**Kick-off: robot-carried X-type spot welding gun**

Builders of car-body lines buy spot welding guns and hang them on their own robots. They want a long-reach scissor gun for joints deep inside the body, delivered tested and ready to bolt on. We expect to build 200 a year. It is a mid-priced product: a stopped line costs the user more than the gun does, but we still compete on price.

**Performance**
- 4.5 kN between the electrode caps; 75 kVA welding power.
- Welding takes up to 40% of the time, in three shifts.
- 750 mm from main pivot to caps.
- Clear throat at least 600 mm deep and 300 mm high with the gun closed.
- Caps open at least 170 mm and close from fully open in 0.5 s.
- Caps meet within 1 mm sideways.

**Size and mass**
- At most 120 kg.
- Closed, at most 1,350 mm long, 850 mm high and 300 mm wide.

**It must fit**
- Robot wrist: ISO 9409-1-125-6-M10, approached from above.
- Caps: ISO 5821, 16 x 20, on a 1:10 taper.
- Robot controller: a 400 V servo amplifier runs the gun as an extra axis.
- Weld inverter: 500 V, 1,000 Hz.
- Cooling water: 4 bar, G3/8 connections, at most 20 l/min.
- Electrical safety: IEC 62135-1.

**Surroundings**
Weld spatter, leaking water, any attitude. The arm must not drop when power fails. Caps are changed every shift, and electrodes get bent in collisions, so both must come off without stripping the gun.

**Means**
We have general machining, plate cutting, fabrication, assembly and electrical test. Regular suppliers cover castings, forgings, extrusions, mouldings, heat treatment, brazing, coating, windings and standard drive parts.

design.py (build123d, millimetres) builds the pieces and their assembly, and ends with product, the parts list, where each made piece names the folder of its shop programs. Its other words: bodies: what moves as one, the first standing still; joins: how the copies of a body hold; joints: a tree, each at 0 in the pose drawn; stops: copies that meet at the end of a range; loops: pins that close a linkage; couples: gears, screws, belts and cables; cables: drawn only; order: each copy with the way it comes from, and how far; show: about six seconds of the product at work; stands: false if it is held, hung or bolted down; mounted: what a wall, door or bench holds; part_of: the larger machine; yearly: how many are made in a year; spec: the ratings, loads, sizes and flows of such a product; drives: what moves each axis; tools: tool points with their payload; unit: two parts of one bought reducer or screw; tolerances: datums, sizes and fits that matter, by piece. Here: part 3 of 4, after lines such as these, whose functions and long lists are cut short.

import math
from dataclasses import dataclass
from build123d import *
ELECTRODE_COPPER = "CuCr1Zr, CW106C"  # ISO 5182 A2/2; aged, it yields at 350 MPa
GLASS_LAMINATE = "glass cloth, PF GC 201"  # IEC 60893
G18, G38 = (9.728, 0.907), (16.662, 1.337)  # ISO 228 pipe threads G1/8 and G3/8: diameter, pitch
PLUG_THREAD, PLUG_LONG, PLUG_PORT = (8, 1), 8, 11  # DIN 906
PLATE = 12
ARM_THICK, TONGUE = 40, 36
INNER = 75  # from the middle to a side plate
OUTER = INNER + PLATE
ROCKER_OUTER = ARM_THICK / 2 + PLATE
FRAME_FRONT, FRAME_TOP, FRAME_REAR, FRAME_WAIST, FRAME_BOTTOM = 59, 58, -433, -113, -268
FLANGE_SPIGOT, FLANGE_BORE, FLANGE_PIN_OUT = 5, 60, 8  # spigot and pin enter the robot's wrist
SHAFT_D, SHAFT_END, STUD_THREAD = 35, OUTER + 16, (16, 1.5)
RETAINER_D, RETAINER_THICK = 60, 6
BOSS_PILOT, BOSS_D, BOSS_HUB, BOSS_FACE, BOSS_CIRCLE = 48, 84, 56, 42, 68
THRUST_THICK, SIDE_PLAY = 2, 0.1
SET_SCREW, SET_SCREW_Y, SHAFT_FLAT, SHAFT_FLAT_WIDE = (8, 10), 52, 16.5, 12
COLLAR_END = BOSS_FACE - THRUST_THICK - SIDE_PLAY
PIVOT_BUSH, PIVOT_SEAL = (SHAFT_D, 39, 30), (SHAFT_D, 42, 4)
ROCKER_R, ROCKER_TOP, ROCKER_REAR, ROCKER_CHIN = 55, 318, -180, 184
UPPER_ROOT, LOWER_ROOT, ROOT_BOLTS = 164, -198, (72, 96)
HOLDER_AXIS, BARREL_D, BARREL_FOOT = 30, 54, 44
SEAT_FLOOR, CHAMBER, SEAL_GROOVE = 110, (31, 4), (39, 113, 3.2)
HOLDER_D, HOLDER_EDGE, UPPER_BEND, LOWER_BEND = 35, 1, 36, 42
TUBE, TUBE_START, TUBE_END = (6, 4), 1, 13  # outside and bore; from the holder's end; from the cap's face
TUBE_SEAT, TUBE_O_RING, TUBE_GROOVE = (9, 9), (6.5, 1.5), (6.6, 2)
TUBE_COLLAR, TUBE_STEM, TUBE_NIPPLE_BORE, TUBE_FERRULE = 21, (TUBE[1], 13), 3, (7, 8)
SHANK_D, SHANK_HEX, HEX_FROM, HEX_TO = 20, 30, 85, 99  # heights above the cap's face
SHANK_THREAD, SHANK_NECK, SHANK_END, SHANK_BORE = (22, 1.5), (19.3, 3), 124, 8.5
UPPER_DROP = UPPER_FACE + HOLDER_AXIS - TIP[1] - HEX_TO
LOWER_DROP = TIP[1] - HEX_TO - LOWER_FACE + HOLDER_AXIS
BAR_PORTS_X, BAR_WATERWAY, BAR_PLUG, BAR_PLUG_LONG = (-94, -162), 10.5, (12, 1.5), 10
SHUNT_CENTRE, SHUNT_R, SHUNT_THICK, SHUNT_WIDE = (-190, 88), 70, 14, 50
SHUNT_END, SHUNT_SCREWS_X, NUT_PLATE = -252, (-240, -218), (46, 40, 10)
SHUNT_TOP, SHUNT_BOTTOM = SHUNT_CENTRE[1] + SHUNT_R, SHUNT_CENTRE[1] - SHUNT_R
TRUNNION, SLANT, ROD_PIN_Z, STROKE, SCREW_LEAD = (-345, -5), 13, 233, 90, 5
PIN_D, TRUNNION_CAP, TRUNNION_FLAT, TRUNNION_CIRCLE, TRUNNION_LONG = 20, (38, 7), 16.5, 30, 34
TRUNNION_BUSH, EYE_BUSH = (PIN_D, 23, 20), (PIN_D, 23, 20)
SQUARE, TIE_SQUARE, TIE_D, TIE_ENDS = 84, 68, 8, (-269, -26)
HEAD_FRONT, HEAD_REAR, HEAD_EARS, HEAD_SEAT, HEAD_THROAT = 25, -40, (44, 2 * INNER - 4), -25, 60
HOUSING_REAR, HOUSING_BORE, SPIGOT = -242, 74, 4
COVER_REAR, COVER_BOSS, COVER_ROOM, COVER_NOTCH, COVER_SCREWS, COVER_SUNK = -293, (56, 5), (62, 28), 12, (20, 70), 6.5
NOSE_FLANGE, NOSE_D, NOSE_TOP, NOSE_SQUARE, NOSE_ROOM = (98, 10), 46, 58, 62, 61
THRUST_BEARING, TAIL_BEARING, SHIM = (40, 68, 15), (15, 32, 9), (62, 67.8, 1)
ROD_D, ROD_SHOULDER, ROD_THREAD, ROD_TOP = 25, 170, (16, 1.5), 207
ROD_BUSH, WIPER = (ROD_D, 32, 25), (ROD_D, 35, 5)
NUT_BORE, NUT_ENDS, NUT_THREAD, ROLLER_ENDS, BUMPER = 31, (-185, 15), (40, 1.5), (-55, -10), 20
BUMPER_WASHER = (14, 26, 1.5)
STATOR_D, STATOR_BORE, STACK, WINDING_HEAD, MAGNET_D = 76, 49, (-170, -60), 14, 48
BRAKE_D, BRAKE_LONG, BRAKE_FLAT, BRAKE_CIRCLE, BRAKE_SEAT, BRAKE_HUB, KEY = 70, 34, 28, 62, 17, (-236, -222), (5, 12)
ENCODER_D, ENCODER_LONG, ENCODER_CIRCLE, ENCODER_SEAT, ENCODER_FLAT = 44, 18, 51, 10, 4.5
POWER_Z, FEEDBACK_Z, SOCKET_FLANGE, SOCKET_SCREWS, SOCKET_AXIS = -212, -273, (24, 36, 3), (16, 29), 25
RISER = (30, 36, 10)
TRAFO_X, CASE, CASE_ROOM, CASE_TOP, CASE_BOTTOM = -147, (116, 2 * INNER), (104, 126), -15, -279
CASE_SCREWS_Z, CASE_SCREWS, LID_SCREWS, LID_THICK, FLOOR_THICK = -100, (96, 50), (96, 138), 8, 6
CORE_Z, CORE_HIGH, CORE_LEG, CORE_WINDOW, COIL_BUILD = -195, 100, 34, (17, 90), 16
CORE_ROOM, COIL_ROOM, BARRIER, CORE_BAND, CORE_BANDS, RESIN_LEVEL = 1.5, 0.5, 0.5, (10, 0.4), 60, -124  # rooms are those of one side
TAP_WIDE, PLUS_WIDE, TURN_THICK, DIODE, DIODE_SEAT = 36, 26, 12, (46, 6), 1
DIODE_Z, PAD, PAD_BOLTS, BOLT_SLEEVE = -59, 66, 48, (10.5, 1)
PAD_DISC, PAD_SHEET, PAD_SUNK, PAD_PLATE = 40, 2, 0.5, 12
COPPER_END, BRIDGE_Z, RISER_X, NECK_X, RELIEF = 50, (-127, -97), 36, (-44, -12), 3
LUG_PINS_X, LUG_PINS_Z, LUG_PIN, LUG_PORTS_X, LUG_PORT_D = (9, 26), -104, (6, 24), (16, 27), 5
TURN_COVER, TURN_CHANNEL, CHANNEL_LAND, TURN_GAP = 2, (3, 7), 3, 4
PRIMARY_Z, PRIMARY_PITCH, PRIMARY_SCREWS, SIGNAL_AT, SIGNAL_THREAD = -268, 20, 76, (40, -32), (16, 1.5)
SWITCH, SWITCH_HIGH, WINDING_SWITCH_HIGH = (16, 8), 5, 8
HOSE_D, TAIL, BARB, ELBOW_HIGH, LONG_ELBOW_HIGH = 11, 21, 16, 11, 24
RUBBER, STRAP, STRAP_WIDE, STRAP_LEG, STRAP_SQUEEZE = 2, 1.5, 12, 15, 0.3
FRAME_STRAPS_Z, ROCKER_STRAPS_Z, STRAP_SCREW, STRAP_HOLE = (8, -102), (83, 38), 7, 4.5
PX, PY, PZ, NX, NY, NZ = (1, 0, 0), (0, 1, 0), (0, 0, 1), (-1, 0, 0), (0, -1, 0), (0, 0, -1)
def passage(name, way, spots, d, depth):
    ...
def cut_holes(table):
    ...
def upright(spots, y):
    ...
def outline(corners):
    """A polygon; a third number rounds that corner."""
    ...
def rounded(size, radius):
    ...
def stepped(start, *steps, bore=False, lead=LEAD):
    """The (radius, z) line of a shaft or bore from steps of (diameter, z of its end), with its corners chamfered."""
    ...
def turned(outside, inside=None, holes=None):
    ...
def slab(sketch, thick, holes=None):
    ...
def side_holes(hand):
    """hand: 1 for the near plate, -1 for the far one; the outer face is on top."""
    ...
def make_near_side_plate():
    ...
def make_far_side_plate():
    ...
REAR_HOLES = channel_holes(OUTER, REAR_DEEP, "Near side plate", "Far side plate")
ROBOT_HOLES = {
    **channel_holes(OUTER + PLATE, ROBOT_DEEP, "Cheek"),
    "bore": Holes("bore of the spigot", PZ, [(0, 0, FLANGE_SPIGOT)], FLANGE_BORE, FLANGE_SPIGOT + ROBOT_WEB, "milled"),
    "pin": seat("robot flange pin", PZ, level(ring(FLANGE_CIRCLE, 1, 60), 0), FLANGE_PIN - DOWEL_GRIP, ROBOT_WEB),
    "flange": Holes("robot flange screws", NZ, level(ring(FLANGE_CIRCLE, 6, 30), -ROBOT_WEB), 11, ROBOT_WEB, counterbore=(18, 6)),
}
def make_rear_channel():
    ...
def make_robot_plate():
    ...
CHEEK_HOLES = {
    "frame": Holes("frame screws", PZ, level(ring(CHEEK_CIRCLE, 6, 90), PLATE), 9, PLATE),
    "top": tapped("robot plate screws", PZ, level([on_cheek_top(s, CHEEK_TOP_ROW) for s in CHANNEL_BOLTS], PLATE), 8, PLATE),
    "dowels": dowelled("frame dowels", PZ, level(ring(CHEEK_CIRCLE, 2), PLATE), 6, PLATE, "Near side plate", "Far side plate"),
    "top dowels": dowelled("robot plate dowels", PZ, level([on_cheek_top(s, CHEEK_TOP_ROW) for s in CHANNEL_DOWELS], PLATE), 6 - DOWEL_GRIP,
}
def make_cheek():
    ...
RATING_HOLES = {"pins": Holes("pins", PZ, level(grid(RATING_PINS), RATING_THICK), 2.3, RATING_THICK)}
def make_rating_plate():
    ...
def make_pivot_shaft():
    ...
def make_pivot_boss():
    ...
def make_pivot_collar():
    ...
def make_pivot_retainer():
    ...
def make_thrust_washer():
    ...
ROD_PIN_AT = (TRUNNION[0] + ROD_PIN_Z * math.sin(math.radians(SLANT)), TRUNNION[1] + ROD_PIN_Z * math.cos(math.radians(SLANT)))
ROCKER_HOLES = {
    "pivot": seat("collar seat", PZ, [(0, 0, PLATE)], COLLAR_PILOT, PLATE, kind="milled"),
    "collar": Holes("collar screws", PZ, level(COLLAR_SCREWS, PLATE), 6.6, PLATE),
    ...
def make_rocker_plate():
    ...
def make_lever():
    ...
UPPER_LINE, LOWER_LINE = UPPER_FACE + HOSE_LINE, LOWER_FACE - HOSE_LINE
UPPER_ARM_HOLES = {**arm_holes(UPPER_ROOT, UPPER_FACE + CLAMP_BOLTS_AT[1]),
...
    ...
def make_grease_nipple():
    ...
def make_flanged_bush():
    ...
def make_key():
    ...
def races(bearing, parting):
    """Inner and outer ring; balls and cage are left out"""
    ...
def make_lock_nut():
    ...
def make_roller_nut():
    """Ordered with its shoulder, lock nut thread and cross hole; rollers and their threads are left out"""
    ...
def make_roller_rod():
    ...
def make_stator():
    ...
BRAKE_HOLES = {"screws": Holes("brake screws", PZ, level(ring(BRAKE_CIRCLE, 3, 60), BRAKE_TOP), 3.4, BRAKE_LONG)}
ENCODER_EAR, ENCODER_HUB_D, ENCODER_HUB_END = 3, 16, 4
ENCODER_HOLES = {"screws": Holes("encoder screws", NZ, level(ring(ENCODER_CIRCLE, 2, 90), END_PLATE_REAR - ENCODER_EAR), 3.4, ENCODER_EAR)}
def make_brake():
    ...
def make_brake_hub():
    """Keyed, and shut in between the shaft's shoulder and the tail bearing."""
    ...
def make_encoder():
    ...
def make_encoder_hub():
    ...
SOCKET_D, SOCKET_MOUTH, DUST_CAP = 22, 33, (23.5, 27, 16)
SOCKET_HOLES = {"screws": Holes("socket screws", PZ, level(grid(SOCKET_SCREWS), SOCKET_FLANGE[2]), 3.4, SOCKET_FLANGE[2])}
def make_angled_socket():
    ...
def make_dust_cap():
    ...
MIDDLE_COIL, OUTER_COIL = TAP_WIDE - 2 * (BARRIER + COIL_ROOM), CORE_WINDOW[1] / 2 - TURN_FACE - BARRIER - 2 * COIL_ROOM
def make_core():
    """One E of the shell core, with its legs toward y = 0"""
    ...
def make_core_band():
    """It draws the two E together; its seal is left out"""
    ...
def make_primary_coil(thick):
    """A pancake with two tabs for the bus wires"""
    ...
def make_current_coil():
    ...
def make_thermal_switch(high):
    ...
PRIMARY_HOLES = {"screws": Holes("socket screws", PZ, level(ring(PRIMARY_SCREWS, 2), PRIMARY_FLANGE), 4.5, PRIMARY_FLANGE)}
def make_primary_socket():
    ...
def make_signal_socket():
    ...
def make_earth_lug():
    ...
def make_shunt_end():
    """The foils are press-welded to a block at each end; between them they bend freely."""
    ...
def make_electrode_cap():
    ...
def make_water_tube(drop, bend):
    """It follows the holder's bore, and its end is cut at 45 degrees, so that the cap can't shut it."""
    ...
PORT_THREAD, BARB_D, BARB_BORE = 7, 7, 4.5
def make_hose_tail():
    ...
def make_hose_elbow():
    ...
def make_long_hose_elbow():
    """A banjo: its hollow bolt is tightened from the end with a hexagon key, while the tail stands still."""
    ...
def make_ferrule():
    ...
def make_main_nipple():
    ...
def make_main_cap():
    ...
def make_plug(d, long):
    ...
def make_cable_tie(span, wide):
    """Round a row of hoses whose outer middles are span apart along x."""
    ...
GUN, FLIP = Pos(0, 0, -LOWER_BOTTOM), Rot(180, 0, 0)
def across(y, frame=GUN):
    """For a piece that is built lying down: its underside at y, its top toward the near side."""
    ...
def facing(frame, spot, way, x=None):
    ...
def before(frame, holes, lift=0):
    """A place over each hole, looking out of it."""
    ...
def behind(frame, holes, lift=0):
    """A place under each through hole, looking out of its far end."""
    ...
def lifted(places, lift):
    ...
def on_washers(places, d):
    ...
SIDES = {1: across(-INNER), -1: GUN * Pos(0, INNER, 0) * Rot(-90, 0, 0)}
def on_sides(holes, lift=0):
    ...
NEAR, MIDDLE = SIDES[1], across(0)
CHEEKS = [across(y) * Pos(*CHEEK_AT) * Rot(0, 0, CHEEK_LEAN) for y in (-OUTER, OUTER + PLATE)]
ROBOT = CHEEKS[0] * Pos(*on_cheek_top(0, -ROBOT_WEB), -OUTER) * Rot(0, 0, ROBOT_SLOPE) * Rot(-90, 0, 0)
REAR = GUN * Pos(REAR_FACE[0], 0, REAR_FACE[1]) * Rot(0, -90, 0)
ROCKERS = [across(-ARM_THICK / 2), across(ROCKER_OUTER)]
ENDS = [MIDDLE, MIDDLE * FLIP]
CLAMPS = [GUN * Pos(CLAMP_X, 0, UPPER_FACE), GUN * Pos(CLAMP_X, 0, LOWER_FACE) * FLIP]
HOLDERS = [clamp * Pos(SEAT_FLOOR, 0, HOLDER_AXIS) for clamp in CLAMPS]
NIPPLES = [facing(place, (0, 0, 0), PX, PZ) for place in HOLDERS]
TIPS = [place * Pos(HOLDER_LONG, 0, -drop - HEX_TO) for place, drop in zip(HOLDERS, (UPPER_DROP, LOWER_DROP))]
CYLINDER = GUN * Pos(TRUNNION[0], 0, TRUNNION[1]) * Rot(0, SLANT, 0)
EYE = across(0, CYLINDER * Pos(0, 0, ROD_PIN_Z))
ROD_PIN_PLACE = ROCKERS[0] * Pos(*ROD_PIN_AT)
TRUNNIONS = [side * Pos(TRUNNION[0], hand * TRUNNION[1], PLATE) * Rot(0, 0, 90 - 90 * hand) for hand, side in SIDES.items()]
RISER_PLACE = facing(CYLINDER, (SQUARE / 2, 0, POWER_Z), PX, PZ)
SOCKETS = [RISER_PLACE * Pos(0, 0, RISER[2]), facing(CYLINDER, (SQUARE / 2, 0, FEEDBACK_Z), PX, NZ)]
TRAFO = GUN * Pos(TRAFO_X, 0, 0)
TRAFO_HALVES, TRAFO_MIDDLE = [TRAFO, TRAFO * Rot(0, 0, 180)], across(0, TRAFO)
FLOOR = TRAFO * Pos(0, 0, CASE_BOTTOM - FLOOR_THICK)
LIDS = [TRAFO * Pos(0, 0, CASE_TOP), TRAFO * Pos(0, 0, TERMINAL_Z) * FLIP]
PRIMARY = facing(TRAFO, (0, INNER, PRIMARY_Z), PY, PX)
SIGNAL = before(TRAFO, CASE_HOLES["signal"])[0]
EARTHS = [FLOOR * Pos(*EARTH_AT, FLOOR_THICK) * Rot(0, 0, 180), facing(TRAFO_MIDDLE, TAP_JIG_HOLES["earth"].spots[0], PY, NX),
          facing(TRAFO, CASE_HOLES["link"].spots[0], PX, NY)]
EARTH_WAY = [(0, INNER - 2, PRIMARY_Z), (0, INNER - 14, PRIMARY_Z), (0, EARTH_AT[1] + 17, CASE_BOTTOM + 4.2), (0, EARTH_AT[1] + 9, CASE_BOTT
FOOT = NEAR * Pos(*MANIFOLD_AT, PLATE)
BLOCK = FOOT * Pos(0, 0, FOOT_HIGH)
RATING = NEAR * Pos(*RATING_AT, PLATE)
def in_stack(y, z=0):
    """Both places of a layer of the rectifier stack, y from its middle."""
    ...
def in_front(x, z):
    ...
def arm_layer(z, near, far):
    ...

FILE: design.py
def channel_places(holes):
    return [place for frame, table in ((REAR, REAR_HOLES), (ROBOT, ROBOT_HOLES)) for side in ("near", "far")
            for place in before(frame, table[side + holes])]


TURNS, PRESSURE_PLATES = in_stack(TAP_WIDE / 2), in_stack(TURN_FACE + PAD_SHEET - PAD_SUNK, DIODE_Z)
LUG_PIN_PLACES = [place for turn in TURNS for place in before(turn, SECONDARY_HOLES["lug"], TURN_COVER - LUG_PIN[1])]
MIDDLE_COIL_PLACE, OUTER_COILS = across(MIDDLE_COIL / 2, TRAFO), in_stack(TURN_FACE + BARRIER)
BARRIERS, BANDS = in_stack(MIDDLE_COIL / 2) + in_stack(TURN_FACE), [TRAFO * Pos(0, 0, CORE_Z + s * CORE_BANDS / 2) for s in (1, -1)]
WINDING_SWITCH = TRAFO * Pos(0, TURN_FACE + BARRIER + OUTER_COIL / 2, CORE_Z + COIL_SIZE[1] / 2)  # on the far coil
CHEEK_SEATS, CHANNEL_SEATS = on_sides("cheek", PLATE), channel_places("")
CHEEK_PINS = [place for cheek, sunk in zip(CHEEKS, (2, 2 - PLATE)) for place in before(cheek, CHEEK_HOLES["dowels"], -20 - sunk)]
ARM_SEATS = on_sides("arm")
ROCKER_SEATS = before(ROCKERS[0], ROCKER_HOLES["bolts"]) + behind(ROCKERS[1], ROCKER_HOLES["bolts"])
CLAMP_SEATS = [place for clamp in CLAMPS for place in before(clamp, CLAMP_HOLES["screws"])]
PINCH_SEATS = [place for clamp in CLAMPS for place in before(clamp, CLAMP_HOLES["pinch"])]
UPPER_BAR_SEATS, LOWER_BAR_SEATS = behind(MIDDLE, UPPER_BAR_HOLES["arm"]), before(GUN, LOWER_BAR_HOLES["arm"])
TERMINAL_SEATS = before(GUN, LOWER_BAR_HOLES["terminal"])
SHUNT_SEATS = before(MIDDLE, UPPER_BAR_HOLES["shunt"], SHUNT_THICK) + behind(TRAFO_MIDDLE, PLUS_JIG_HOLES["shunt"])
STACK_SEATS = [place for plate in PRESSURE_PLATES for place in before(plate, PRESSURE_HOLES["bolts"])]
PLUG_PLACES = [*[place for clamp in CLAMPS for name in ("supply plug", "return plug", "riser plugs") for place in before(clamp, CLAMP_WATERWAYS[name])],
               *before(TRAFO_MIDDLE, TAP_JIG_HOLES["plug"]), *[before(TRAFO_MIDDLE, PLUS_JIG_HOLES[name + " plug"])[0] for name in PLUS_MOUTHS]]


def make_resin():
    """Poured round cores and windings to just under the water holes, while waxed screws keep the mounting holes free"""
    potted = [(TRAFO_HALVES, make_core()), (BANDS, make_core_band()), ([MIDDLE_COIL_PLACE], make_primary_coil(MIDDLE_COIL)),
              (OUTER_COILS, make_primary_coil(OUTER_COIL)), (BARRIERS, make_coil_barrier()), (TURNS, slab(outline(SECONDARY), TURN_THICK)),
              ([TRAFO_MIDDLE], make_centre_tap()), (EARTHS[:1], make_earth_lug()), (EARTHS[:1], turned(stepped(0, (SCREW_HEAD[5][0], 6), lead=0))),
              ([WINDING_SWITCH], make_thermal_switch(WINDING_SWITCH_HIGH))]
    with BuildPart() as resin:
        extrude(Plane.XY.offset(CASE_BOTTOM) * rounded(CASE_ROOM, 3), amount=RESIN_LEVEL - CASE_BOTTOM)
        for places, piece in potted:
            for place in places:
                add(TRAFO.inverse() * place * piece, mode=Mode.SUBTRACT)
        with Locations((0, 0, (TURN_BOTTOM - 1.5 + LUG_BOTTOM) / 2)):  # the film round the middle leg is left out
            Box(2 * TURN_INSIDE, CORE_WINDOW[1], LUG_BOTTOM - TURN_BOTTOM + 1.5, mode=Mode.SUBTRACT)
        cut_holes({"bus wires": passage("bus wires", PY, upright(PRIMARY_PINS[::2], INNER), 6.4, INNER + CORE_WINDOW[1] / 2),
                   "near": CASE_HOLES["near"], "far": CASE_HOLES["far"]})
        with BuildLine() as way:
            FilletPolyline(*EARTH_WAY, radius=18)
        with BuildSketch(Plane(EARTH_WAY[0], z_dir=NY)):
            Circle(3.6)
        sweep(path=way.line, mode=Mode.SUBTRACT)
    return resin.part


def elbows(frame, holes, *tails):
    return [facing(frame, spot, holes.way, tail) for spot, tail in zip(holes.spots, tails)]


HOSE_TAILS = before(BLOCK, MANIFOLD_HOLES["branches"]) + [place for clamp in CLAMPS for place in before(clamp, CLAMP_WATERWAYS["ports"])]
ELBOWS = [*elbows(BLOCK, MANIFOLD_HOLES["top"], PX), *elbows(BLOCK, MANIFOLD_HOLES["front"], PX, PX), *elbows(BLOCK, MANIFOLD_HOLES["bottom"], PX),
          *elbows(GUN, LOWER_BAR_HOLES["top"], (-2, 3, 0)), *elbows(GUN, LOWER_BAR_HOLES["front"], (0, 0.6, -0.8)),
          *elbows(GUN, LOWER_BAR_HOLES["far"], (1, 0, -4)), *elbows(GUN, LOWER_BAR_HOLES["near"], (1, 0, -2)), *elbows(TRAFO_MIDDLE, PLUS_JIG_HOLES["outlet"], NX)]
LONG_ELBOWS = [*elbows(TRAFO_MIDDLE, PLUS_JIG_HOLES["inlet"], (0, -0.8, 0.6)), *elbows(TRAFO_MIDDLE, TAP_JIG_HOLES["ports"], NY, NY),
               *elbows(MIDDLE, UPPER_BAR_HOLES["ports"], (1, -1, 0), (3, 1, 0))]
HOSE_ENDS = HOSE_TAILS + [place * Pos(0, 0, high) * Rot(0, 90, 0) for places, high in ((ELBOWS, ELBOW_HIGH), (LONG_ELBOWS, LONG_ELBOW_HIGH)) for place in places]
MAINS = before(BLOCK, MANIFOLD_HOLES["mains"])

# Four hoses lie side by side on the near plate: x and z of the ribbon's middle, and its lean
RIBBON_Y, RIBBON = -OUTER - 12, [(-16, -188, 36), (-74, -226, 24), (-118, -238, 10), (-165, -241, -2)]
RIBBON_PLACES = [across(RIBBON_Y) * Pos(x, z) * Rot(0, 0, lean - 90) * Rot(90, 0, 0) for x, z, lean in RIBBON]
RIBBON_TIES = [(0, 0), (1, -3), (3, 8)]  # at which of these places, and how far along the hoses
PAIR_TIE = across(RIBBON_Y - 7) * Pos(-115, -214) * Rot(0, 0, 100) * Rot(90, 0, 0) * Rot(0, 0, 45)
BUNDLE_TIE = facing(GUN, (5, RIBBON_Y - 32, -139), (0.8, 0, -0.6), (0.6, 0, 0.8)) * Rot(0, 0, 23)
ROCKER_TIE_AT = (-68, -40, 92)
ROCKER_TIE = facing(GUN, ROCKER_TIE_AT, (0.15, 0.05, 1))
MARKERS = [facing(GUN, (x, RIBBON_Y, z), (0.8, 0, 0.6)) for x, z in ((-42, -187), (-32, -207))]


if __name__ == "__main__":
    washer = {d: make_washer(d) for d in WASHER}
    thrust_inner, thrust_outer = races(THRUST_BEARING, 52)
    tail_inner, tail_outer = races(TAIL_BEARING, 20.7)
    thrust_places = [CYLINDER * Pos(0, 0, HEAD_SEAT + k * THRUST_BEARING[2]) for k in (0, 1)]
    tail_place = CYLINDER * Pos(0, 0, HOUSING_REAR - TAIL_BEARING[2])

    def fill(places, piece):
        return [place * piece for place in places]

    assembly = Compound(children=[
        SIDES[-1] * make_far_side_plate(),  # Far side plate-1
        NEAR * make_near_side_plate(),  # Near side plate-1
        REAR * make_rear_channel(),  # Rear channel-1
        ROBOT * make_robot_plate(),  # Robot plate-1
        before(ROBOT, ROBOT_HOLES["pin"], FLANGE_PIN_OUT - DOWELS["Flange dowel"][1])[0] * make_dowel(*DOWELS["Flange dowel"]),  # Flange dowel-1
        *fill(CHEEKS, make_cheek()),  # Cheek
        *fill(CHEEK_SEATS + CHANNEL_SEATS, washer[8]),  # Frame washer
        *fill(on_washers(CHEEK_SEATS + CHANNEL_SEATS, 8), make_cap_screw(8, 25)),  # Frame screw
        *fill(CHEEK_PINS + lifted(channel_places(" dowels"), -22), make_dowel(*DOWELS["Frame dowel"])),  # Frame dowel
        RATING * make_rating_plate(),  # Rating plate-1
        *fill(before(RATING, RATING_HOLES["pins"]), make_grooved_pin()),  # Grooved pin

        MIDDLE * make_pivot_shaft(),  # Pivot shaft-1
        *fill(SIDES.values(), make_pivot_boss()),  # Pivot boss
        *fill(on_sides("boss", -6.5), make_cap_screw(6, 16)),  # Boss screw
        facing(NEAR, (SHAFT_FLAT + SET_SCREW[1], 0, SET_SCREW_Y - INNER), PX) * make_set_screw(*SET_SCREW),  # Pivot set screw-1
        *fill(lifted(SIDES.values(), PLATE), make_pivot_retainer()),  # Pivot retainer
        *fill(lifted(SIDES.values(), PLATE + RETAINER_THICK), make_nut(16)),  # Pivot nut

        MIDDLE * Pos(0, 0, SHAFT_END) * make_grease_nipple(),  # Grease nipple-1
        *fill(lifted(ENDS, BOSS_FACE - THRUST_THICK), make_thrust_washer()),  # Thrust washer
        MIDDLE * make_pivot_collar(),  # Pivot collar-1
        *fill(lifted(ENDS, COLLAR_END - PIVOT_SEAL[2] - PIVOT_BUSH[2] - 0.5), make_ring(*PIVOT_BUSH)),  # Pivot bush
        *fill(lifted(ENDS, COLLAR_END - PIVOT_SEAL[2]), make_lip_seal(*PIVOT_SEAL)),  # Pivot seal
        *fill(before(ROCKERS[0], ROCKER_HOLES["collar"]) + behind(ROCKERS[1], ROCKER_HOLES["collar"]), make_cap_screw(6, 20)),  # Collar screw

        *fill(ROCKERS, make_rocker_plate()),  # Rocker plate
        MIDDLE * make_lever(),  # Lever-1
        MIDDLE * make_upper_arm(),  # Upper arm-1
        MIDDLE * make_lower_arm(),  # Lower arm-1
        *fill(arm_layer(LOWER_ROOT, ARM_THICK / 2, INNER), make_arm_spacer()),  # Arm spacer
        *fill([place for z in (UPPER_ROOT, LOWER_ROOT) for place in arm_layer(z, TONGUE / 2, ARM_THICK / 2)], make_insulating_sheet()),  # Insulating sheet
        *fill(behind(MIDDLE, UPPER_ARM_HOLES["sleeves"], 0.2 - TONGUE) + behind(MIDDLE, LOWER_ARM_HOLES["sleeves"], 0.2 - TONGUE), make_insulating_sleeve()),  # Insulating sleeve
        *fill(behind(MIDDLE, UPPER_ARM_HOLES["bushes"], 0.2 - TONGUE) + behind(MIDDLE, LOWER_ARM_HOLES["bushes"], 0.2 - TONGUE), make_insulating_bush()),  # Insulating bush
        *fill([place for name in ("arm dowels", "lever dowels") for place in before(ROCKERS[0], ROCKER_HOLES[name], -ROCKER_OUTER - 30)], make_dowel(*DOWELS["Rocker dowel"])),  # Rocker dowel
        *fill(ROCKER_SEATS, washer[12]),  # Rocker washer
        *fill(on_washers(ROCKER_SEATS[:8], 12), make_cap_screw(12, 90)),  # Rocker bolt
        *fill(on_washers(ROCKER_SEATS[8:], 12), make_nut(12)),  # Rocker nut
        *fill(before(NEAR, side_holes(1)["arm dowels"], -OUTER - 40), make_dowel(*DOWELS["Arm dowel"])),  # Arm dowel
        *fill(on_sides("arm dowels", -26), make_dowel(*DOWELS["Spacer dowel"])),  # Spacer dowel
        *fill(ARM_SEATS, washer[12]),  # Arm washer
        *fill(on_washers(ARM_SEATS[:4], 12), make_cap_screw(12, 200)),  # Arm bolt
        *fill(on_washers(ARM_SEATS[4:], 12), make_nut(12)),  # Arm nut

        *fill(CLAMPS, make_clamp()),  # Clamp
        *fill(CLAMP_SEATS, washer[10]),  # Clamp washer
        *fill(on_washers(CLAMP_SEATS, 10), make_cap_screw(10, 70)),  # Clamp screw
        *fill([place for clamp in CLAMPS for place in before(clamp, CLAMP_HOLES["dowels"], -CLAMP_FACE - 30)], make_dowel(*DOWELS["Clamp dowel"])),  # Clamp dowel
        *fill(PINCH_SEATS, washer[8]),  # Pinch washer
        *fill(on_washers(PINCH_SEATS, 8), make_cap_screw(8, 35)),  # Pinch screw
        *fill([facing(clamp, (SEAL_GROOVE[1] + SEAL_GROOVE[2] / 2, 0, HOLDER_AXIS), PX) for clamp in CLAMPS], make_o_ring(HOLDER_D, 2.5)),  # Holder O-ring
        HOLDERS[0] * make_upper_holder(),  # Upper holder-1
        HOLDERS[1] * make_lower_holder(),  # Lower holder-1
        HOLDERS[0] * make_water_tube(UPPER_DROP, UPPER_BEND),  # Upper water tube-1
        HOLDERS[1] * make_water_tube(LOWER_DROP, LOWER_BEND),  # Lower water tube-1
        *fill(NIPPLES, make_tube_nipple()),  # Tube nipple
        *fill(lifted(NIPPLES, TUBE_START + 3), make_ring(TUBE[0], *TUBE_FERRULE, lead=0)),  # Tube ferrule
        *fill(lifted(NIPPLES, TUBE_GROOVE_Z), make_o_ring(*TUBE_O_RING)),  # Nipple O-ring
        *fill(TIPS, make_shank()),  # Shank
        *fill(lifted(TIPS, HEX_TO + SHANK_NECK[1] / 2), make_o_ring(19, 2)),  # Shank O-ring
        *fill(TIPS, make_electrode_cap()),  # Electrode cap

        MIDDLE * make_upper_conductor(),  # Upper conductor-1
        before(MIDDLE, UPPER_BAR_HOLES["plug"], -1)[0] * make_plug(BAR_PLUG[0], BAR_PLUG_LONG),  # Conductor plug-1
        *fill(UPPER_BAR_SEATS, washer[8]),  # Upper conductor washer
        *fill(on_washers(UPPER_BAR_SEATS, 8), make_cap_screw(8, 25)),  # Upper conductor screw
        GUN * make_lower_conductor(),  # Lower conductor-1
        *fill(LOWER_BAR_SEATS, washer[10]),  # Lower conductor washer
        *fill(on_washers(LOWER_BAR_SEATS, 10), make_cap_screw(10, 35)),  # Lower conductor screw
        *fill(TERMINAL_SEATS, washer[8]),  # Terminal washer
        *fill(on_washers(TERMINAL_SEATS, 8), make_hexagon_screw(8, 35)),  # Terminal screw
        *fill([GUN * Pos(0, 0, z) for z in (SHUNT_TOP - SHUNT_THICK, SHUNT_BOTTOM)], make_shunt_end()),  # Shunt end
        GUN * Pos(sum(SHUNT_SCREWS_X) / 2, 0, SHUNT_BOTTOM + SHUNT_THICK) * make_shunt_nut_plate(),  # Shunt nut plate-1
        *fill(SHUNT_SEATS, washer[10]),  # Shunt washer
        *fill(on_washers(SHUNT_SEATS[:2], 10), make_cap_screw(10, 35)),  # Upper shunt screw
        *fill(on_washers(SHUNT_SEATS[2:], 10), make_cap_screw(10, 50)),  # Lower shunt screw

        CYLINDER * make_cylinder_head(),  # Cylinder head-1
        CYLINDER * make_cylinder_housing(),  # Cylinder housing-1
        CYLINDER * make_end_plate(),  # End plate-1
        CYLINDER * make_encoder_cover(),  # Encoder cover-1
        CYLINDER * make_cylinder_nose(),  # Cylinder nose-1
        *fill([CYLINDER * Pos(*spot) for spot in TIE_RODS], make_tie_rod()),  # Tie rod
        *fill(behind(CYLINDER, END_PLATE_HOLES["ties"]), make_nut(8)),  # Tie rod nut
        *fill(before(CYLINDER, NOSE_HOLES["screws"]), make_cap_screw(6, 20)),  # Nose screw
        *fill(before(CYLINDER, COVER_HOLES["screws"], -COVER_SUNK), make_cap_screw(4, 35)),  # Cover screw
        *fill(before(CYLINDER, END_PLATE_HOLES["blanks"]), make_button_screw(6)),  # Blanking screw
        CYLINDER * Pos(0, 0, NOSE_TOP - WIPER[2] - ROD_BUSH[2]) * make_ring(*ROD_BUSH),  # Rod bush-1
        CYLINDER * Pos(0, 0, NOSE_TOP - WIPER[2]) * make_lip_seal(*WIPER),  # Rod wiper-1
        CYLINDER * Pos(0, 0, HEAD_FRONT - 8) * make_ring(ROD_D + 1, 36, 8),  # Front bumper-1
        CYLINDER * make_stator(),  # Motor stator-1
        CYLINDER * Pos(0, 0, STACK[0]) * make_ring(NUT_THREAD[0] + 0.08, MAGNET_D, STACK[1] - STACK[0]),  # Motor rotor-1
        CYLINDER * make_roller_nut(),  # Roller screw nut-1
        CYLINDER * make_roller_rod(),  # Roller screw rod-1
        *fill(thrust_places, thrust_inner),  # Thrust bearing inner ring
        *fill(thrust_places, thrust_outer),  # Thrust bearing outer ring
        CYLINDER * Pos(0, 0, BEARINGS_FRONT) * make_lock_nut(),  # Bearing lock nut-1
        CYLINDER * Pos(0, 0, BEARINGS_FRONT) * make_ring(*SHIM, lead=0),  # Bearing shim-1
        CYLINDER * make_rotor_shaft(),  # Rotor shaft-1
        before(CYLINDER, cross_pin_hole(ROTOR_PIN[1])["pin"], -ROTOR_PIN[1])[0] * make_spring_pin(*ROTOR_PIN),  # Rotor pin-1
        CYLINDER * Pos(0, 0, BUMPER_Z) * make_ring(10, NUT_BORE - 3, BUMPER),  # Rear bumper-1
        CYLINDER * Pos(0, 0, BUMPER_Z + BUMPER) * make_ring(*BUMPER_WASHER, lead=0),  # Bumper washer-1
        tail_place * tail_inner,  # Tail bearing inner ring-1
        tail_place * tail_outer,  # Tail bearing outer ring-1
        CYLINDER * make_key(),  # Brake key-1
        CYLINDER * make_brake(),  # Brake-1
        CYLINDER * make_brake_hub(),  # Brake hub-1
        *fill(before(CYLINDER, BRAKE_HOLES["screws"]), make_cap_screw(3, 40)),  # Brake screw
        CYLINDER * make_encoder(),  # Encoder-1
        CYLINDER * make_encoder_hub(),  # Encoder hub-1
        before(CYLINDER, ROTOR_HOLES["hub"], ENCODER_HUB_END)[0] * make_cap_screw(4, 12),  # Encoder hub screw-1
        *fill(before(CYLINDER, ENCODER_HOLES["screws"]), make_cap_screw(3, 8)),  # Encoder screw
        RISER_PLACE * make_socket_riser(),  # Socket riser-1
        SOCKETS[0] * make_angled_socket(),  # Motor socket-1
        SOCKETS[1] * make_angled_socket(),  # Encoder socket-1
        *fill(before(SOCKETS[0], SOCKET_HOLES["screws"]), make_cap_screw(3, 20)),  # Motor socket screw
        *fill(before(SOCKETS[1], SOCKET_HOLES["screws"]), make_cap_screw(3, 8)),  # Encoder socket screw
        *fill([facing(socket, (SOCKET_MOUTH, 0, SOCKET_AXIS), PX) for socket in SOCKETS], make_dust_cap()),  # Dust cap
        *fill(before(CYLINDER, HEAD_HOLES["near"]) + before(CYLINDER, HEAD_HOLES["far"]), make_flanged_bush()),  # Trunnion bush
        *fill(TRUNNIONS, make_trunnion_pin()),  # Trunnion pin
        *fill(on_sides("trunnion screws", TRUNNION_CAP[1]), make_cap_screw(5, 16)),  # Trunnion screw
        EYE * make_rod_eye(),  # Rod eye-1
        EYE * Pos(0, 0, -EYE_BUSH[2] / 2) * make_ring(*EYE_BUSH),  # Eye bush-1
        before(EYE, EYE_HOLES["rod"])[0] * make_nut(16),  # Rod nut-1
        ROD_PIN_PLACE * make_rod_pin(),  # Rod pin-1
        ROD_PIN_PLACE * Pos(0, 0, CLIP_Z + 0.05) * make_circlip(),  # Rod pin circlip-1

        TRAFO * make_transformer_case(),  # Transformer case-1
        FLOOR * make_transformer_floor(),  # Transformer floor-1
        *fill(LIDS, make_transformer_lid()),  # Transformer lid
        *fill(on_sides("transformer"), make_sunk_screw(8, 25)),  # Transformer screw
        *fill(before(FLOOR, FLOOR_HOLES["screws"]), make_sunk_screw(5, 16)),  # Floor screw
        *fill(before(TRAFO, CASE_HOLES["lid"], LID_THICK), make_cap_screw(5, 16)),  # Lid screw
        *fill(TRAFO_HALVES, make_core()),  # Transformer core
        *fill(BANDS, make_core_band()),  # Core band
        MIDDLE_COIL_PLACE * make_primary_coil(MIDDLE_COIL),  # Middle primary coil-1
        *fill(OUTER_COILS, make_primary_coil(OUTER_COIL)),  # Outer primary coil
        *fill(BARRIERS, make_coil_barrier()),  # Coil barrier
        TRAFO * make_resin(),  # Potting resin-1
        *fill(TURNS, make_secondary_turn()),  # Secondary turn
        *fill(lifted(TURNS, TURN_BASE), make_secondary_cover()),  # Secondary cover
        TRAFO_MIDDLE * make_centre_tap(),  # Centre tap-1
        *fill(LUG_PIN_PLACES, make_dowel(*LUG_PIN)),  # Locating pin
        TRAFO_MIDDLE * make_plus_plate(),  # Plus plate-1
        *fill(in_stack(PLUS_WIDE / 2 - DIODE_SEAT, DIODE_Z), turned(stepped(0, DIODE))),  # Welding diode
        *fill([TRAFO_MIDDLE * Pos(*spot) for spot in PAD_SCREWS], make_rectifier_sleeve()),  # Rectifier sleeve
        *fill(in_stack(TURN_FACE, DIODE_Z), make_rectifier_pad()),  # Rectifier pad
        *fill(PRESSURE_PLATES, make_pressure_plate()),  # Pressure plate
        *fill(STACK_SEATS, make_disc_spring()),  # Disc spring
        *fill(lifted(STACK_SEATS[:4], DISC_SPRING[3]), make_cap_screw(8, 100)),  # Rectifier bolt
        *fill(lifted(STACK_SEATS[4:], DISC_SPRING[3]), make_nut(8)),  # Rectifier nut
        TRAFO * Pos(12, 0, PAD_TOP) * make_thermal_switch(SWITCH_HIGH),  # Thermal switch-1
        WINDING_SWITCH * make_thermal_switch(WINDING_SWITCH_HIGH),  # Winding switch-1
        TRAFO * Pos(sum(NECK_X) / 2, 0, CASE_TOP - 5.5) * make_current_coil(),  # Current coil-1
        PRIMARY * make_primary_socket(),  # Primary socket-1
        *fill(before(PRIMARY, PRIMARY_HOLES["screws"]), make_cap_screw(4, 12)),  # Primary socket screw
        SIGNAL * make_signal_socket(),  # Signal socket-1
        *fill(EARTHS, make_earth_lug()),  # Earth lug
        EARTHS[0] * Pos(0, 0, 1) * make_cap_screw(5, 6),  # Earth screw-1
        *fill(lifted(EARTHS[1:], 1), make_cap_screw(5, 12)),  # Earth link screw

        FOOT * make_manifold_foot(),  # Manifold foot-1
        *fill(before(FOOT, FOOT_HOLES["plate"]), make_cap_screw(5, 12)),  # Foot screw
        BLOCK * make_manifold(),  # Manifold-1
        *fill(before(BLOCK, MANIFOLD_HOLES["screws"], -5.5), make_cap_screw(5, 35)),  # Manifold screw
        *fill(MAINS, make_main_nipple()),  # Main nipple
        *fill(MAINS, make_main_cap()),  # Main nipple cap
        *fill(HOSE_TAILS, make_hose_tail()),  # Hose tail
        *fill(ELBOWS, make_hose_elbow()),  # Hose elbow
        *fill(LONG_ELBOWS, make_long_hose_elbow()),  # Long hose elbow
        *fill(HOSE_ENDS, make_ferrule()),  # Ferrule
        *fill(PLUG_PLACES, make_plug(PLUG_THREAD[0], PLUG_LONG)),  # Water plug
        *fill([RIBBON_PLACES[k] * Pos(0, 0, along) for k, along in RIBBON_TIES], make_cable_tie(3 * HOSE_D, HOSE_D - 1)),  # Ribbon tie
        PAIR_TIE * make_cable_tie(17, HOSE_D - 1),  # Pair tie-1
        BUNDLE_TIE * make_cable_tie(2 * HOSE_D, HOSE_D - 1),  # Bundle tie-1
        ROCKER_TIE * make_ring(HOSE_D, HOSE_D + 2, 2.5),  # Rocker tie-1
        *fill(MARKERS, make_ring(HOSE_D, HOSE_D + 2, 12)),  # Hose marker

        in_front(FRAME_FRONT, 0) * make_spatter_apron(),  # Spatter apron-1
        in_front(ROCKER_R, 0) * make_spatter_flap(),  # Spatter flap-1
        *fill([in_front(FRAME_FRONT, z) for z in FRAME_STRAPS_Z], make_frame_strap()),  # Frame strap
        *fill([in_front(ROCKER_R, z) for z in ROCKER_STRAPS_Z], make_rocker_strap()),  # Rocker strap
        *fill(on_sides("straps", STRAP), make_button_screw(10)),  # Frame strap screw
        *fill(before(ROCKERS[0], ROCKER_HOLES["straps"], STRAP) + behind(ROCKERS[1], ROCKER_HOLES["straps"], STRAP), make_button_screw(10)),  # Rocker strap screw
    ])


# ---------------------------------------------------------------- hoses and wires

def xyz(vector):
    return [round(v, 3) for v in vector]


def point(frame, *spot):
    return xyz((frame * Pos(*spot)).position)


def on(body, *spots, frame=GUN):
    return [(body, (frame * Pos(*spot)).position) for spot in spots]


def line(d, finish, points):
    """A cable through (body, point); at each it heads from the point before toward the next."""
    spots = [spot for _, spot in points]
    legs = [(b - a).normalized() for a, b in zip(spots, spots[1:])]
    ways = [(a + b).normalized() for a, b in zip(legs[:1] + legs, legs + legs[-1:])]
    return {"d": d, "finish": finish, "through": [[body, xyz(spot), xyz(way)] for (body, spot), way in zip(points, ways)]}


def hose(start, end, points):
    """From one numbered ferrule to another."""
    def barb(number, body):
        return on(body, (0, 0, TAIL + 2), (0, 0, TAIL + BARB), frame=HOSE_ENDS[number - 1])

    return line(HOSE_D, "#2f7350 rubber", barb(start, points[0][0]) + points + barb(end, points[-1][0])[::-1])


def ribbon(row):
    """row: 0 for the uppermost hose."""
    return [point for place in RIBBON_PLACES for point in on("frame", ((row - 1.5) * HOSE_D, 0, 0), frame=place)]


def near_tunnel(body, z):
    return on(body, *[(x, y, z + up) for x, y, up in ((119, 1, -3), (165, 2, 6), (255, 3, 4), (312, 1, 3), (354, -14, 0))])


def far_tunnel(body, z):
    return on(body, *[(x, y, z + up) for x, y, up in ((127, 25, 4), (170, 3, -8), (242, 4, -11), (303, 2, -10), (348, 9, -2))])


HOSES = [
    # lower electrode: out, back to the lower conductor's foot, on to its terminal, and from there to the manifold
    hose(10, 7, on("frame", (-23, -138, -75), (9, -121, -80), (27, -87, -94), (41, -64, -100), (59, -45, -118), (75, -41, -143),
                   (79, -35, -182), (82, -32, -226), (92, -13, -256)) + near_tunnel("frame", LOWER_LINE)),
    hose(14, 8, on("frame", (76, 32, -181), (85, 33, -220), (105, 28, -249)) + far_tunnel("frame", LOWER_LINE)),
    hose(13, 15, on("frame", (-14, 47, -100), (-45, 42, -86))),
    hose(3, 16, on("frame", (-10, -118, -105), (17, -105, -110), (30, -77, -110), (18, -47, -108), (-15, -33, -98))),
    # upper electrode: out on the far side through the upper conductor, back on the near side
    hose(2, 21, on("frame", (-17, -120, -85), (8, -108, -97), (19, -82, -103), (14, -41, -91), (0, 0, -84), (-25, 36, -76), (-56, 47, -45), (-68, 46, 10))
         + on("rocker", (-66, 43, 75), (-59, 42, 112), (-61, 42, 132))),
    hose(22, 5, on("rocker", (-94, 42, 189), (-40, 41, 186), (45, 40, 181), (100, 31, 183)) + far_tunnel("rocker", UPPER_LINE)),
    hose(11, 6, on("frame", (-24, -138, -108), (3, -136, -120), (15, -135, -142), (9, -132, -168), (-15, -122, -188), (-54, -115, -199),
                   (-116, -112, -208), (-164, -108, -210), (-198, -103, -204), (-230, -86, -187), (-238, -62, -150), (-233, -60, -70),
                   (-222, -48, -12), (-185, -44, 10), (-108, -45, 10), (-70, -43, 46))
         + on("rocker", ROCKER_TIE_AT, (-58, -39, 125), (-30, -39, 142), (13, -45, 149), (55, -44, 158), (89, -15, 166)) + near_tunnel("rocker", UPPER_LINE)),
    # plus plate
    hose(9, 18, on("frame", (-25, -110, -42), (-4, -99, -62), (3, -94, -90), (2, -94, -125), (-7, -96, -155)) + ribbon(0)
         + on("frame", (-197, -98, -215), (-221, -77, -196), (-221, -51, -168), (-221, -39, -128))),
    hose(4, 17, on("frame", (-15, -120, -127), (3, -118, -140), (10, -112, -158), (5, -105, -177)) + ribbon(2)
         + on("frame", (-195, -97, -239), (-225, -72, -221), (-236, -38, -190), (-250, -26, -120), (-261, -24, -38), (-253, -24, -11), (-237, -24, 0))),
    # centre tap and secondary turns
    hose(1, 19, on("frame", (-22, -112, -62), (-8, -107, -80), (-3, -104, -112), (4, -105, -145), (-3, -101, -168)) + ribbon(1)
         + on("frame", (-195, -96, -227), (-217, -74, -213), (-221, -39, -201), (-221, -16, -182))),
    hose(12, 20, on("frame", (-24, -126, -140), (-3, -127, -146), (10, -122, -163), (11, -112, -182)) + ribbon(3)
         + on("frame", (-195, -94, -251), (-216, -70, -240), (-221, -25, -226), (-221, 2, -192))),
]


def motor_lead(y, finish):
    return line(2, finish, on("cylinder", (30, y, STACK[0] - WINDING_HEAD), (32, y, POWER_Z + 12), (SQUARE / 2 - 2, y, POWER_Z + 2.5),
                              (SQUARE / 2 + RISER[2] + 16, y, POWER_Z + 2.5), frame=CYLINDER))


def winding_sensor_lead(side):
    return line(1.2, "white plastic", on("cylinder", (30, side * 7, STACK[0] - WINDING_HEAD), (31, side * 6, POWER_Z + 10), (SQUARE / 2 - 2, side * 5.3, POWER_Z - 0.5),
                                         (SQUARE / 2 + RISER[2] + 16, side * 5.3, POWER_Z - 0.5), frame=CYLINDER))


def brake_lead(y, finish):
    return line(1.5, finish, on("cylinder", (BRAKE_FLAT, y, POWER_Z - 3), (SQUARE / 2 + RISER[2] + 16, y, POWER_Z - 3), frame=CYLINDER))


def bus_wires(x, finish):
    """From the socket to the far coil's tab, and on from tab to tab."""
    outer = TURN_FACE + BARRIER + OUTER_COIL / 2
    stops = [(x, y, PRIMARY_Z) for y in (INNER - 2, outer, 0, -outer)]
    return [line(6, finish, on("frame", *ends, frame=TRAFO)) for ends in zip(stops, stops[1:])]


def sensor_lead(spot, side, finish):
    return line(1.5, finish, on("frame", spot, (spot[0] - 6, 30 + side, spot[2] + side / 2), (-38, SIGNAL_AT[0] + side, -24),
                                (-50, SIGNAL_AT[0] + side, SIGNAL_AT[1]), frame=TRAFO))


def winding_switch_lead(end, *spots):
    """From one end of the switch, above the resin, and up beside the pressure plate."""
    start = [(end * (SWITCH[0] / 2 + out), 0, WINDING_SWITCH_HIGH - 1) for out in (0, 10)]
    return line(1.5, "white plastic", on("frame", *start, frame=WINDING_SWITCH) + on("frame", *spots, frame=TRAFO))


def shunt_foils(y):
    x, z, r = *SHUNT_CENTRE, SHUNT_R - SHUNT_THICK / 2
    return {"d": SHUNT_THICK, "finish": "copper", "through": [["frame", point(GUN, x, y, z - r), list(PX)], ["rocker", point(GUN, x + r, y, z), list(PZ)],
                                                             ["rocker", point(GUN, x, y, z + r), list(NX)]]}

WIRES = [
    *[shunt_foils(k * (SHUNT_WIDE - SHUNT_THICK) / 4) for k in range(-2, 3)],
    *[motor_lead(y, colour + " plastic") for y, colour in ((-3.6, "brown"), (-1.2, "black"), (1.2, "grey"), (3.6, "yellow"))],
    brake_lead(-1.5, "red plastic"), brake_lead(1.5, "blue plastic"), winding_sensor_lead(-1), winding_sensor_lead(1),
    line(5, "black plastic", on("cylinder", (ENCODER_D / 2, 0, FEEDBACK_Z), (SQUARE / 2 + 16, 0, FEEDBACK_Z), frame=CYLINDER)),
    *bus_wires(-PRIMARY_PITCH, "brown plastic"), *bus_wires(PRIMARY_PITCH, "black plastic"),
    line(6, "yellow plastic", on("frame", *EARTH_WAY, frame=TRAFO)),
    # The earth link, 16 mm2, ties the weld circuit's centre tap to the earthed case (IEC 62135-1)
    line(6, "yellow plastic", on("frame", (0, -9, 4.2), (0, -18, 4.2), frame=EARTHS[1]) + on("frame", (52, 35, 21), (62, 48, 3), frame=TRAFO)
         + on("frame", (0, -20, 4.2), (0, -9, 4.2), frame=EARTHS[2])),
    # The two thermal switches lie in series
    sensor_lead((11, 4, PAD_TOP + 4), -1, "white plastic"),
    winding_switch_lead(1, (38, 37, -104), (39, 37, -70), (39, 37, -40), (34, 36, -23), (20, 30, -20), (15, 16, -22), (15, 4, PAD_TOP + 4)),
    winding_switch_lead(-1, (-36, 40, -104), (-37, 43, -70), (-37, 43, -50), (-41, 43, -37), (-50, SIGNAL_AT[0] + 3, SIGNAL_AT[1])),
    *[sensor_lead((NECK_X[0] + 14 + side, PLUS_WIDE / 2 + 5, CASE_TOP - 3), side, "blue plastic") for side in (-3, 1)],
]


# ---------------------------------------------------------------- product

def copies(name, first, last=None):
    """The first so many copies of a piece, or those from first to last."""
    return [f"{name}-{k}" for k in (range(first, last + 1) if last else range(1, first + 1))]


def each(*names):
    return [f"{name}-1" for name in names]


def put(names, way=None, travel=40):
    step = {"put": [names] if isinstance(names, str) else names}
    return {**step, "from": xyz(way), "travel": travel} if way else step


def pair(name, travel=40, count=2):
    """The first half of the copies from the near side, the rest from the far side."""
    return [put(copies(name, count // 2), NY, travel), put(copies(name, count // 2 + 1, count), PY, travel)]


def aside(name, steps, way, travel):
    return [{"group": name, "steps": steps}, put("@" + name, way, travel)]


def outward(name, places, *numbers):
    return [put(f"{name}-{k}", places[k - 1].z_axis.direction, 25) for k in numbers]


def opened(stroke):
    """Degrees through which rocker and cylinder turn while the rod goes in."""
    base, lever = Vector(TRUNNION).length, Vector(ROD_PIN_AT).length

    def angles(rod):
        return math.acos((base ** 2 + lever ** 2 - rod ** 2) / (2 * base * lever)), math.acos((base ** 2 + rod ** 2 - lever ** 2) / (2 * base * rod))

    return [round(math.degrees(abs(a - b)), 2) for a, b in zip(angles(ROD_PIN_Z), angles(ROD_PIN_Z - stroke))]


ROD_OUT, CYLINDER_FRONT = CYLINDER.z_axis.direction, CYLINDER.x_axis.direction
ROD_IN = -ROD_OUT
OPENING, TRUNNION_SWING = opened(STROKE)
WELD_FORCE, MOTOR_RATED, MOTOR_PEAK, MOTOR_RPM, SCREW_EFFICIENCY = 4500, 6.6, 12, 3000, 0.85
# Ferrules at inlet and outlet of the electrodes, the lower conductor's two ends, plus plate, secondary turns and upper conductor; each loop takes 4 l/min
WATER_BAR, COOLED = 4, [(5, 6), (7, 8), (14, 13), (15, 16), (18, 17), (19, 20), (21, 22)]
# A weld asks 10 kN of the rod, between these two, and may take 40% of the time
RATED_THRUST, PEAK_THRUST = [round(torque * 2000 * math.pi / SCREW_LEAD * SCREW_EFFICIENCY, -2) for torque in (MOTOR_RATED, MOTOR_PEAK)]

TRANSFORMER_STEPS = [
    {"group": "secondary", "steps": [put("Centre tap-1"), *pair("Locating pin", count=4), *pair("Secondary turn"), *pair("Secondary cover")]}, put("@secondary"),
    put("Water plug-9", PX),
    *aside("middle coil", [put("Middle primary coil-1"), put("Coil barrier-1", NY), put("Coil barrier-2", PY)], NZ, 160),
    *aside("plus plate", [put("Plus plate-1"), *outward("Water plug", PLUG_PLACES, 10, 11, 12), *pair("Welding diode"), put("Thermal switch-1", PZ),
                          {"put": ["Current coil-1"], "in_place": "wound"}], PZ, 120),
    put(copies("Rectifier sleeve", 4), NY, 70), *pair("Rectifier pad"),
    *pair("Pressure plate"), *pair("Disc spring", count=8), put(copies("Rectifier bolt", 4), NY, 110), put(copies("Rectifier nut", 4), PY),
    put("Coil barrier-3", NY), put("Coil barrier-4", PY), *pair("Outer primary coil"), put("Winding switch-1", PY),
    put("Transformer core-1", PY, 80), put("Transformer core-2", NY, 80),
    {"put": copies("Core band", 2), "in_place": "tied"}, put("Transformer case-1", NZ, 260),
    put("Primary socket-1", PY), put(copies("Primary socket screw", 2), PY), put("Signal socket-1", NX),
    *aside("floor", [put("Transformer floor-1"), put("Earth lug-1", PZ), put("Earth screw-1", PZ)], NZ, 30), put(copies("Floor screw", 4), NZ),
    {"put": ["Potting resin-1"], "in_place": "poured"},
    put("Transformer lid-1", PY, 80), put("Transformer lid-2", NY, 80), put(copies("Lid screw", 4), PZ),
    *outward("Hose elbow", ELBOWS, 9),
]
CYLINDER_STEPS = [
    put(each("Roller screw nut", "Roller screw rod")),
    put("Motor rotor-1", ROD_IN, 140),
    *aside("rotor shaft", [put("Rotor shaft-1"), put("Rear bumper-1", ROD_OUT), put("Bumper washer-1", ROD_OUT), put("Brake key-1", CYLINDER_FRONT)], ROD_IN, 60),
    put("Rotor pin-1", CYLINDER_FRONT, 50),
    *[put([f"Thrust bearing inner ring-{k}", f"Thrust bearing outer ring-{k}"], ROD_OUT, 250) for k in (1, 2)],
    put("Bearing lock nut-1", ROD_OUT, 220), put("Cylinder head-1", ROD_IN, 320), put("Bearing shim-1", ROD_OUT, 220), *pair("Trunnion bush"),
    *aside("nose", [put("Cylinder nose-1"), put("Rod bush-1", ROD_OUT), put("Rod wiper-1", ROD_OUT), put("Front bumper-1", ROD_IN)], ROD_OUT, 220),
    put(copies("Nose screw", 4), ROD_OUT),
    *aside("housing", [put("Cylinder housing-1"), put("Motor stator-1", ROD_OUT, 160)], ROD_IN, 260), put(copies("Tie rod", 4), ROD_IN, 260),
    *aside("end plate", [put("End plate-1"), put(each("Tail bearing inner ring", "Tail bearing outer ring"), ROD_OUT),
                         put(each("Brake", "Brake hub"), ROD_OUT), put(copies("Brake screw", 3), ROD_OUT), put(copies("Blanking screw", 2), NY)], ROD_IN, 80),
    put(copies("Tie rod nut", 4), ROD_IN), put(each("Encoder", "Encoder hub"), ROD_IN), put(copies("Encoder screw", 2) + each("Encoder hub screw"), ROD_IN),
    put("Encoder cover-1", ROD_IN), put(copies("Cover screw", 4), ROD_IN),
    *[put(names, CYLINDER_FRONT) for names in ("Socket riser-1", "Motor socket-1", copies("Motor socket screw", 4), "Encoder socket-1", copies("Encoder socket screw", 4))],
    put("Dust cap-1", ROD_OUT), put("Dust cap-2", ROD_IN), put("Rod nut-1", ROD_OUT),
    *aside("eye", [put("Rod eye-1"), put("Eye bush-1", NY)], ROD_OUT, 40),
]
LOWER_ARM_STEPS = [
    put("Lower arm-1"), put(copies("Insulating sleeve", 5, 8) + copies("Insulating bush", 3, 4), NY, 50), put(copies("Arm dowel", 2), NY, 70),
    put("Insulating sheet-3", NY), put("Insulating sheet-4", PY), put("Lower conductor-1", PZ),
    put(copies("Lower conductor washer", 2), PZ), put(copies("Lower conductor screw", 2), PZ),
    *outward("Hose elbow", ELBOWS, 5, 6, 7, 8), *outward("Ferrule", HOSE_ENDS, 13, 14, 15, 16),
]
UPPER_ARM_STEPS = [
    put("Upper arm-1"), put(copies("Insulating sleeve", 4) + copies("Insulating bush", 2), NY, 50), put("Insulating sheet-1", NY), put("Insulating sheet-2", PY),
    *aside("upper conductor", [put("Upper conductor-1"), put("Conductor plug-1", PX)], NX, 40), put(copies("Upper conductor washer", 2), NX), put(copies("Upper conductor screw", 2), NX),
    put("Shunt end-1", NZ), put(copies("Shunt washer", 2), NZ), put(copies("Upper shunt screw", 2), NZ),
]
ROCKER_STEPS = [
    put("Rocker plate-2"), *aside("collar", [put("Pivot collar-1"), *pair("Pivot bush"), *pair("Pivot seal")], NY, 40), put("Lever-1", NY),
    *aside("upper arm", UPPER_ARM_STEPS, NY, 60), put("Rocker plate-1", NY), put(copies("Rocker dowel", 4), NY, 70), *pair("Collar screw", count=6),
    *pair("Rocker washer", count=16), put(copies("Rocker bolt", 8), NY, 100), put(copies("Rocker nut", 8), PY),
    *outward("Long hose elbow", LONG_ELBOWS, 4, 5), *outward("Ferrule", HOSE_ENDS, 21, 22),
]


def electrode_steps(k, arm):
    """k: 1 for the upper electrode, 2 for the lower."""
    heads, throat = (PY, NZ) if k == 1 else (NY, PZ)
    two, four = (2 * k - 1, 2 * k), (4 * k - 3, 4 * k)
    steps = [
        put(f"Clamp-{k}"), *outward("Water plug", PLUG_PLACES, *range(four[0], four[1] + 1)),
        put(copies("Hose tail", two[0] + 4, two[1] + 4), NX), put(copies("Ferrule", two[0] + 4, two[1] + 4), NX),
        put(f"Holder O-ring-{k}", PX, 80),
        # The tube is fed through the holder's bore; its rear end is crimped on the nipple outside, then pushed home
        *aside(f"{arm} holder", [put(f"{arm} holder-1"), {"put": [f"{arm} water tube-1"], "in_place": "threaded"},
                                 put(f"Tube ferrule-{k}", NX), put(f"Tube nipple-{k}", NX), put(f"Nipple O-ring-{k}", NX)], PX, 100),
        *aside(f"{arm} shank", [put(f"Shank-{k}"), put(f"Shank O-ring-{k}", -Vector(throat))], throat, 120), put(f"Electrode cap-{k}", throat),
        put(copies("Pinch washer", *two), heads), put(copies("Pinch screw", *two), heads),
    ]
    return [*aside(f"{arm} electrode", steps, PX, 140), put(copies("Clamp dowel", *two), heads, 80),
            put(copies("Clamp washer", *four), heads), put(copies("Clamp screw", *four), heads, 80)]


def frame_screws(first, last, dowels):
    """Near and far rows of one joint of the frame."""
    middle = (first + last) // 2
    return [put(copies(name, *span), way) for way, screws, pins in ((NY, (first, middle), (dowels, dowels + 1)), (PY, (middle + 1, last), (dowels + 2, dowels + 3)))
            for name, span in (("Frame dowel", pins), ("Frame washer", screws), ("Frame screw", screws))]


ORDER = [
    put("Far side plate-1"), put("Pivot boss-2", NY), put(copies("Boss screw", 4, 6), PY), put(copies("Spacer dowel", 3, 4), NY), put("Arm spacer-2", NY),
    *aside("lower arm", LOWER_ARM_STEPS, NY, 60), put("Arm spacer-1", NY),
    *aside("transformer", TRANSFORMER_STEPS, NY, 160), put(copies("Transformer screw", 5, 8), PY),
    put(copies("Terminal washer", 2), PX), put(copies("Terminal screw", 2), PX), *outward("Earth lug", EARTHS, 2, 3), *outward("Earth link screw", EARTHS[1:], 1, 2),
    *aside("near plate", [put("Near side plate-1"), put("Pivot boss-1", PY), put(copies("Boss screw", 3), NY), put("Rating plate-1", NY),
                          put(copies("Grooved pin", 4), NY)], NY, 50),
    put(copies("Spacer dowel", 2), NY), put(copies("Transformer screw", 4), NY), *pair("Arm washer", count=8),
    put(copies("Arm bolt", 4), NY, 210), put(copies("Arm nut", 4), PY),
    *aside("rocker", ROCKER_STEPS, PZ, 130), put(copies("Thrust washer", 2), PX, 100), put("Pivot shaft-1", NY, 220),
    *pair("Pivot retainer"), *pair("Pivot nut"), put("Pivot set screw-1", PX), put("Grease nipple-1", NY),
    put("Shunt end-2", NX, 80), put("Shunt nut plate-1", NX, 60), put(copies("Shunt washer", 3, 4), NZ), put(copies("Lower shunt screw", 2), NZ, 55),
    *outward("Long hose elbow", LONG_ELBOWS, 1, 2, 3), *outward("Ferrule", HOSE_ENDS, 17, 18, 19, 20),
    *aside("cylinder", CYLINDER_STEPS, ROD_IN, 420), *pair("Trunnion pin"), *pair("Trunnion screw", count=8),
    put("Rod pin-1", NY, 60), put("Rod pin circlip-1", PY),
    *pair("Cheek"), *frame_screws(1, 12, 1), put("Rear channel-1", NX), *frame_screws(13, 18, 5),
    put("Robot plate-1", ROBOT.z_axis.direction, 60), *frame_screws(19, 24, 9), put("Flange dowel-1", ROBOT.z_axis.direction),
    *electrode_steps(2, "Lower"), *electrode_steps(1, "Upper"),
    put("Manifold foot-1", NY), put(copies("Foot screw", 4), NY),
    *aside("manifold", [put("Manifold-1"), put(copies("Main nipple", 2), NX), put(copies("Main nipple cap", 2), NX), put(copies("Hose tail", 4), PX),
                        *outward("Hose elbow", ELBOWS, 1, 2, 3, 4), put(copies("Ferrule", 4) + copies("Ferrule", 9, 12), PX)], NY, 40),
    put(copies("Manifold screw", 3), NY),
    put("Spatter flap-1", PX), put(copies("Rocker strap", 2), PX), *pair("Rocker strap screw", 15, 4),
    put("Spatter apron-1", PX), put(copies("Frame strap", 2), PX), *pair("Frame strap screw", count=4),
    {"put": copies("Hose marker", 2), "in_place": "threaded"}, {"put": copies("Ribbon tie", 3) + each("Pair tie", "Bundle tie", "Rocker tie"), "in_place": "tied"},
]


def made(material, finish, *names, **more):
    return {name: {"folder": name.lower().replace(" ", "_"), "material": material, "finish": finish, **more} for name in names}


def standard(what, *names):
    return {name: {"bought": what, **({"finish": "zinc steel"} if what.startswith(("ISO4762", "ISO7380", "ISO10642")) else {})} for name in names}


def bought(what, material, finish, grams=None, **more):
    return {"bought": what, "material": material, "finish": finish, **({"grams": grams} if grams else {}), **more}


def thread(size, start, end, male=True):
    return {"male": male, "d": size[0], "pitch": size[1], "from": [0, 0, start], "to": [0, 0, end]}


GREY, DARK_GREY, BRIGHT, BLACK = "#9a948a anodised", "#77746f anodised", "aluminium", "#26252b anodised"
ROLLER_SCREW = f"inverted roller screw 25 x {SCREW_LEAD}, 14 kN"
MOTOR = f"frameless servo motor {STATOR_D} x {STACK[1] - STACK[0]}, 400 V, {MOTOR_RATED} N m, {MOTOR_PEAK} N m peak, {MOTOR_RPM} rpm, Pt1000 in the winding"
BRAKE, ENCODER = f"spring-applied servo brake 4 N m, 24 V, 12 W, {BRAKE_D} x {BRAKE_LONG}", "multi-turn absolute encoder, 5 V, hollow shaft 10"
PORT = [thread(G18, 0, -PORT_THREAD)]

PIECES = {
    **made("aluminium 7075-T6", GREY, "Near side plate", "Far side plate", "Cheek", "Rocker plate", "Upper arm"),
    **made("aluminium 7075-T6", DARK_GREY, "Lower arm"),
    **made("aluminium 7075-T6", BRIGHT, "Lever"),
    **made("aluminium 6061-T6", BRIGHT, "Rear channel", "Robot plate", "Arm spacer", "Manifold foot"),
    **made("aluminium 5052-H32", BRIGHT, "Rating plate"),
    **made("aluminium 6061-T6", BLACK, "Cylinder head", "End plate", "Encoder cover", "Cylinder nose", "Socket riser"),
    **made("aluminium 6063-T6", BLACK, "Cylinder housing"),
    **made("aluminium 6063-T6", "#77787f anodised", "Transformer case"),
    **made("aluminium 6061-T6", "#77787f anodised", "Transformer floor"),
    **made("alloy steel 42CrMo4", "steel", "Pivot shaft", "Rod pin", "Rod eye"),
    **made("alloy steel 42CrMo4", "zinc steel", "Trunnion pin"),
    **made("steel C45", "zinc steel", "Pivot boss", "Pivot collar", "Pivot retainer", "Tie rod", "Pressure plate", "Shunt nut plate"),
    **made("steel C45", "steel", "Rotor shaft"),
    **made("phosphor bronze", "bronze", "Thrust washer"),
    **made("phenolic laminate", "#8a5a2b plastic", "Insulating sheet", "Insulating sleeve", "Insulating bush", "Rectifier pad", "Rectifier sleeve",
           "Coil barrier", "Transformer lid", grade=GLASS_LAMINATE),
    **made("brass C360", "brass", "Clamp", "Manifold", "Tube nipple"),
    **made("copper", "copper", "Upper holder", "Lower holder", "Shank", grade=ELECTRODE_COPPER),
    **made("copper", "copper", "Upper conductor", "Lower conductor", "Secondary turn", "Secondary cover", "Centre tap", "Plus plate"),
    **made("stainless steel 304", "stainless steel", "Frame strap", "Rocker strap"),
    **made("rubber CR", "#3c3c3e rubber", "Spatter apron", "Spatter flap"),

    # Screws and nuts are set with thread lock, pipe threads and plugs with sealant
    **standard("ISO4762 M3x8", "Encoder screw", "Encoder socket screw"), **standard("ISO4762 M3x20", "Motor socket screw"),
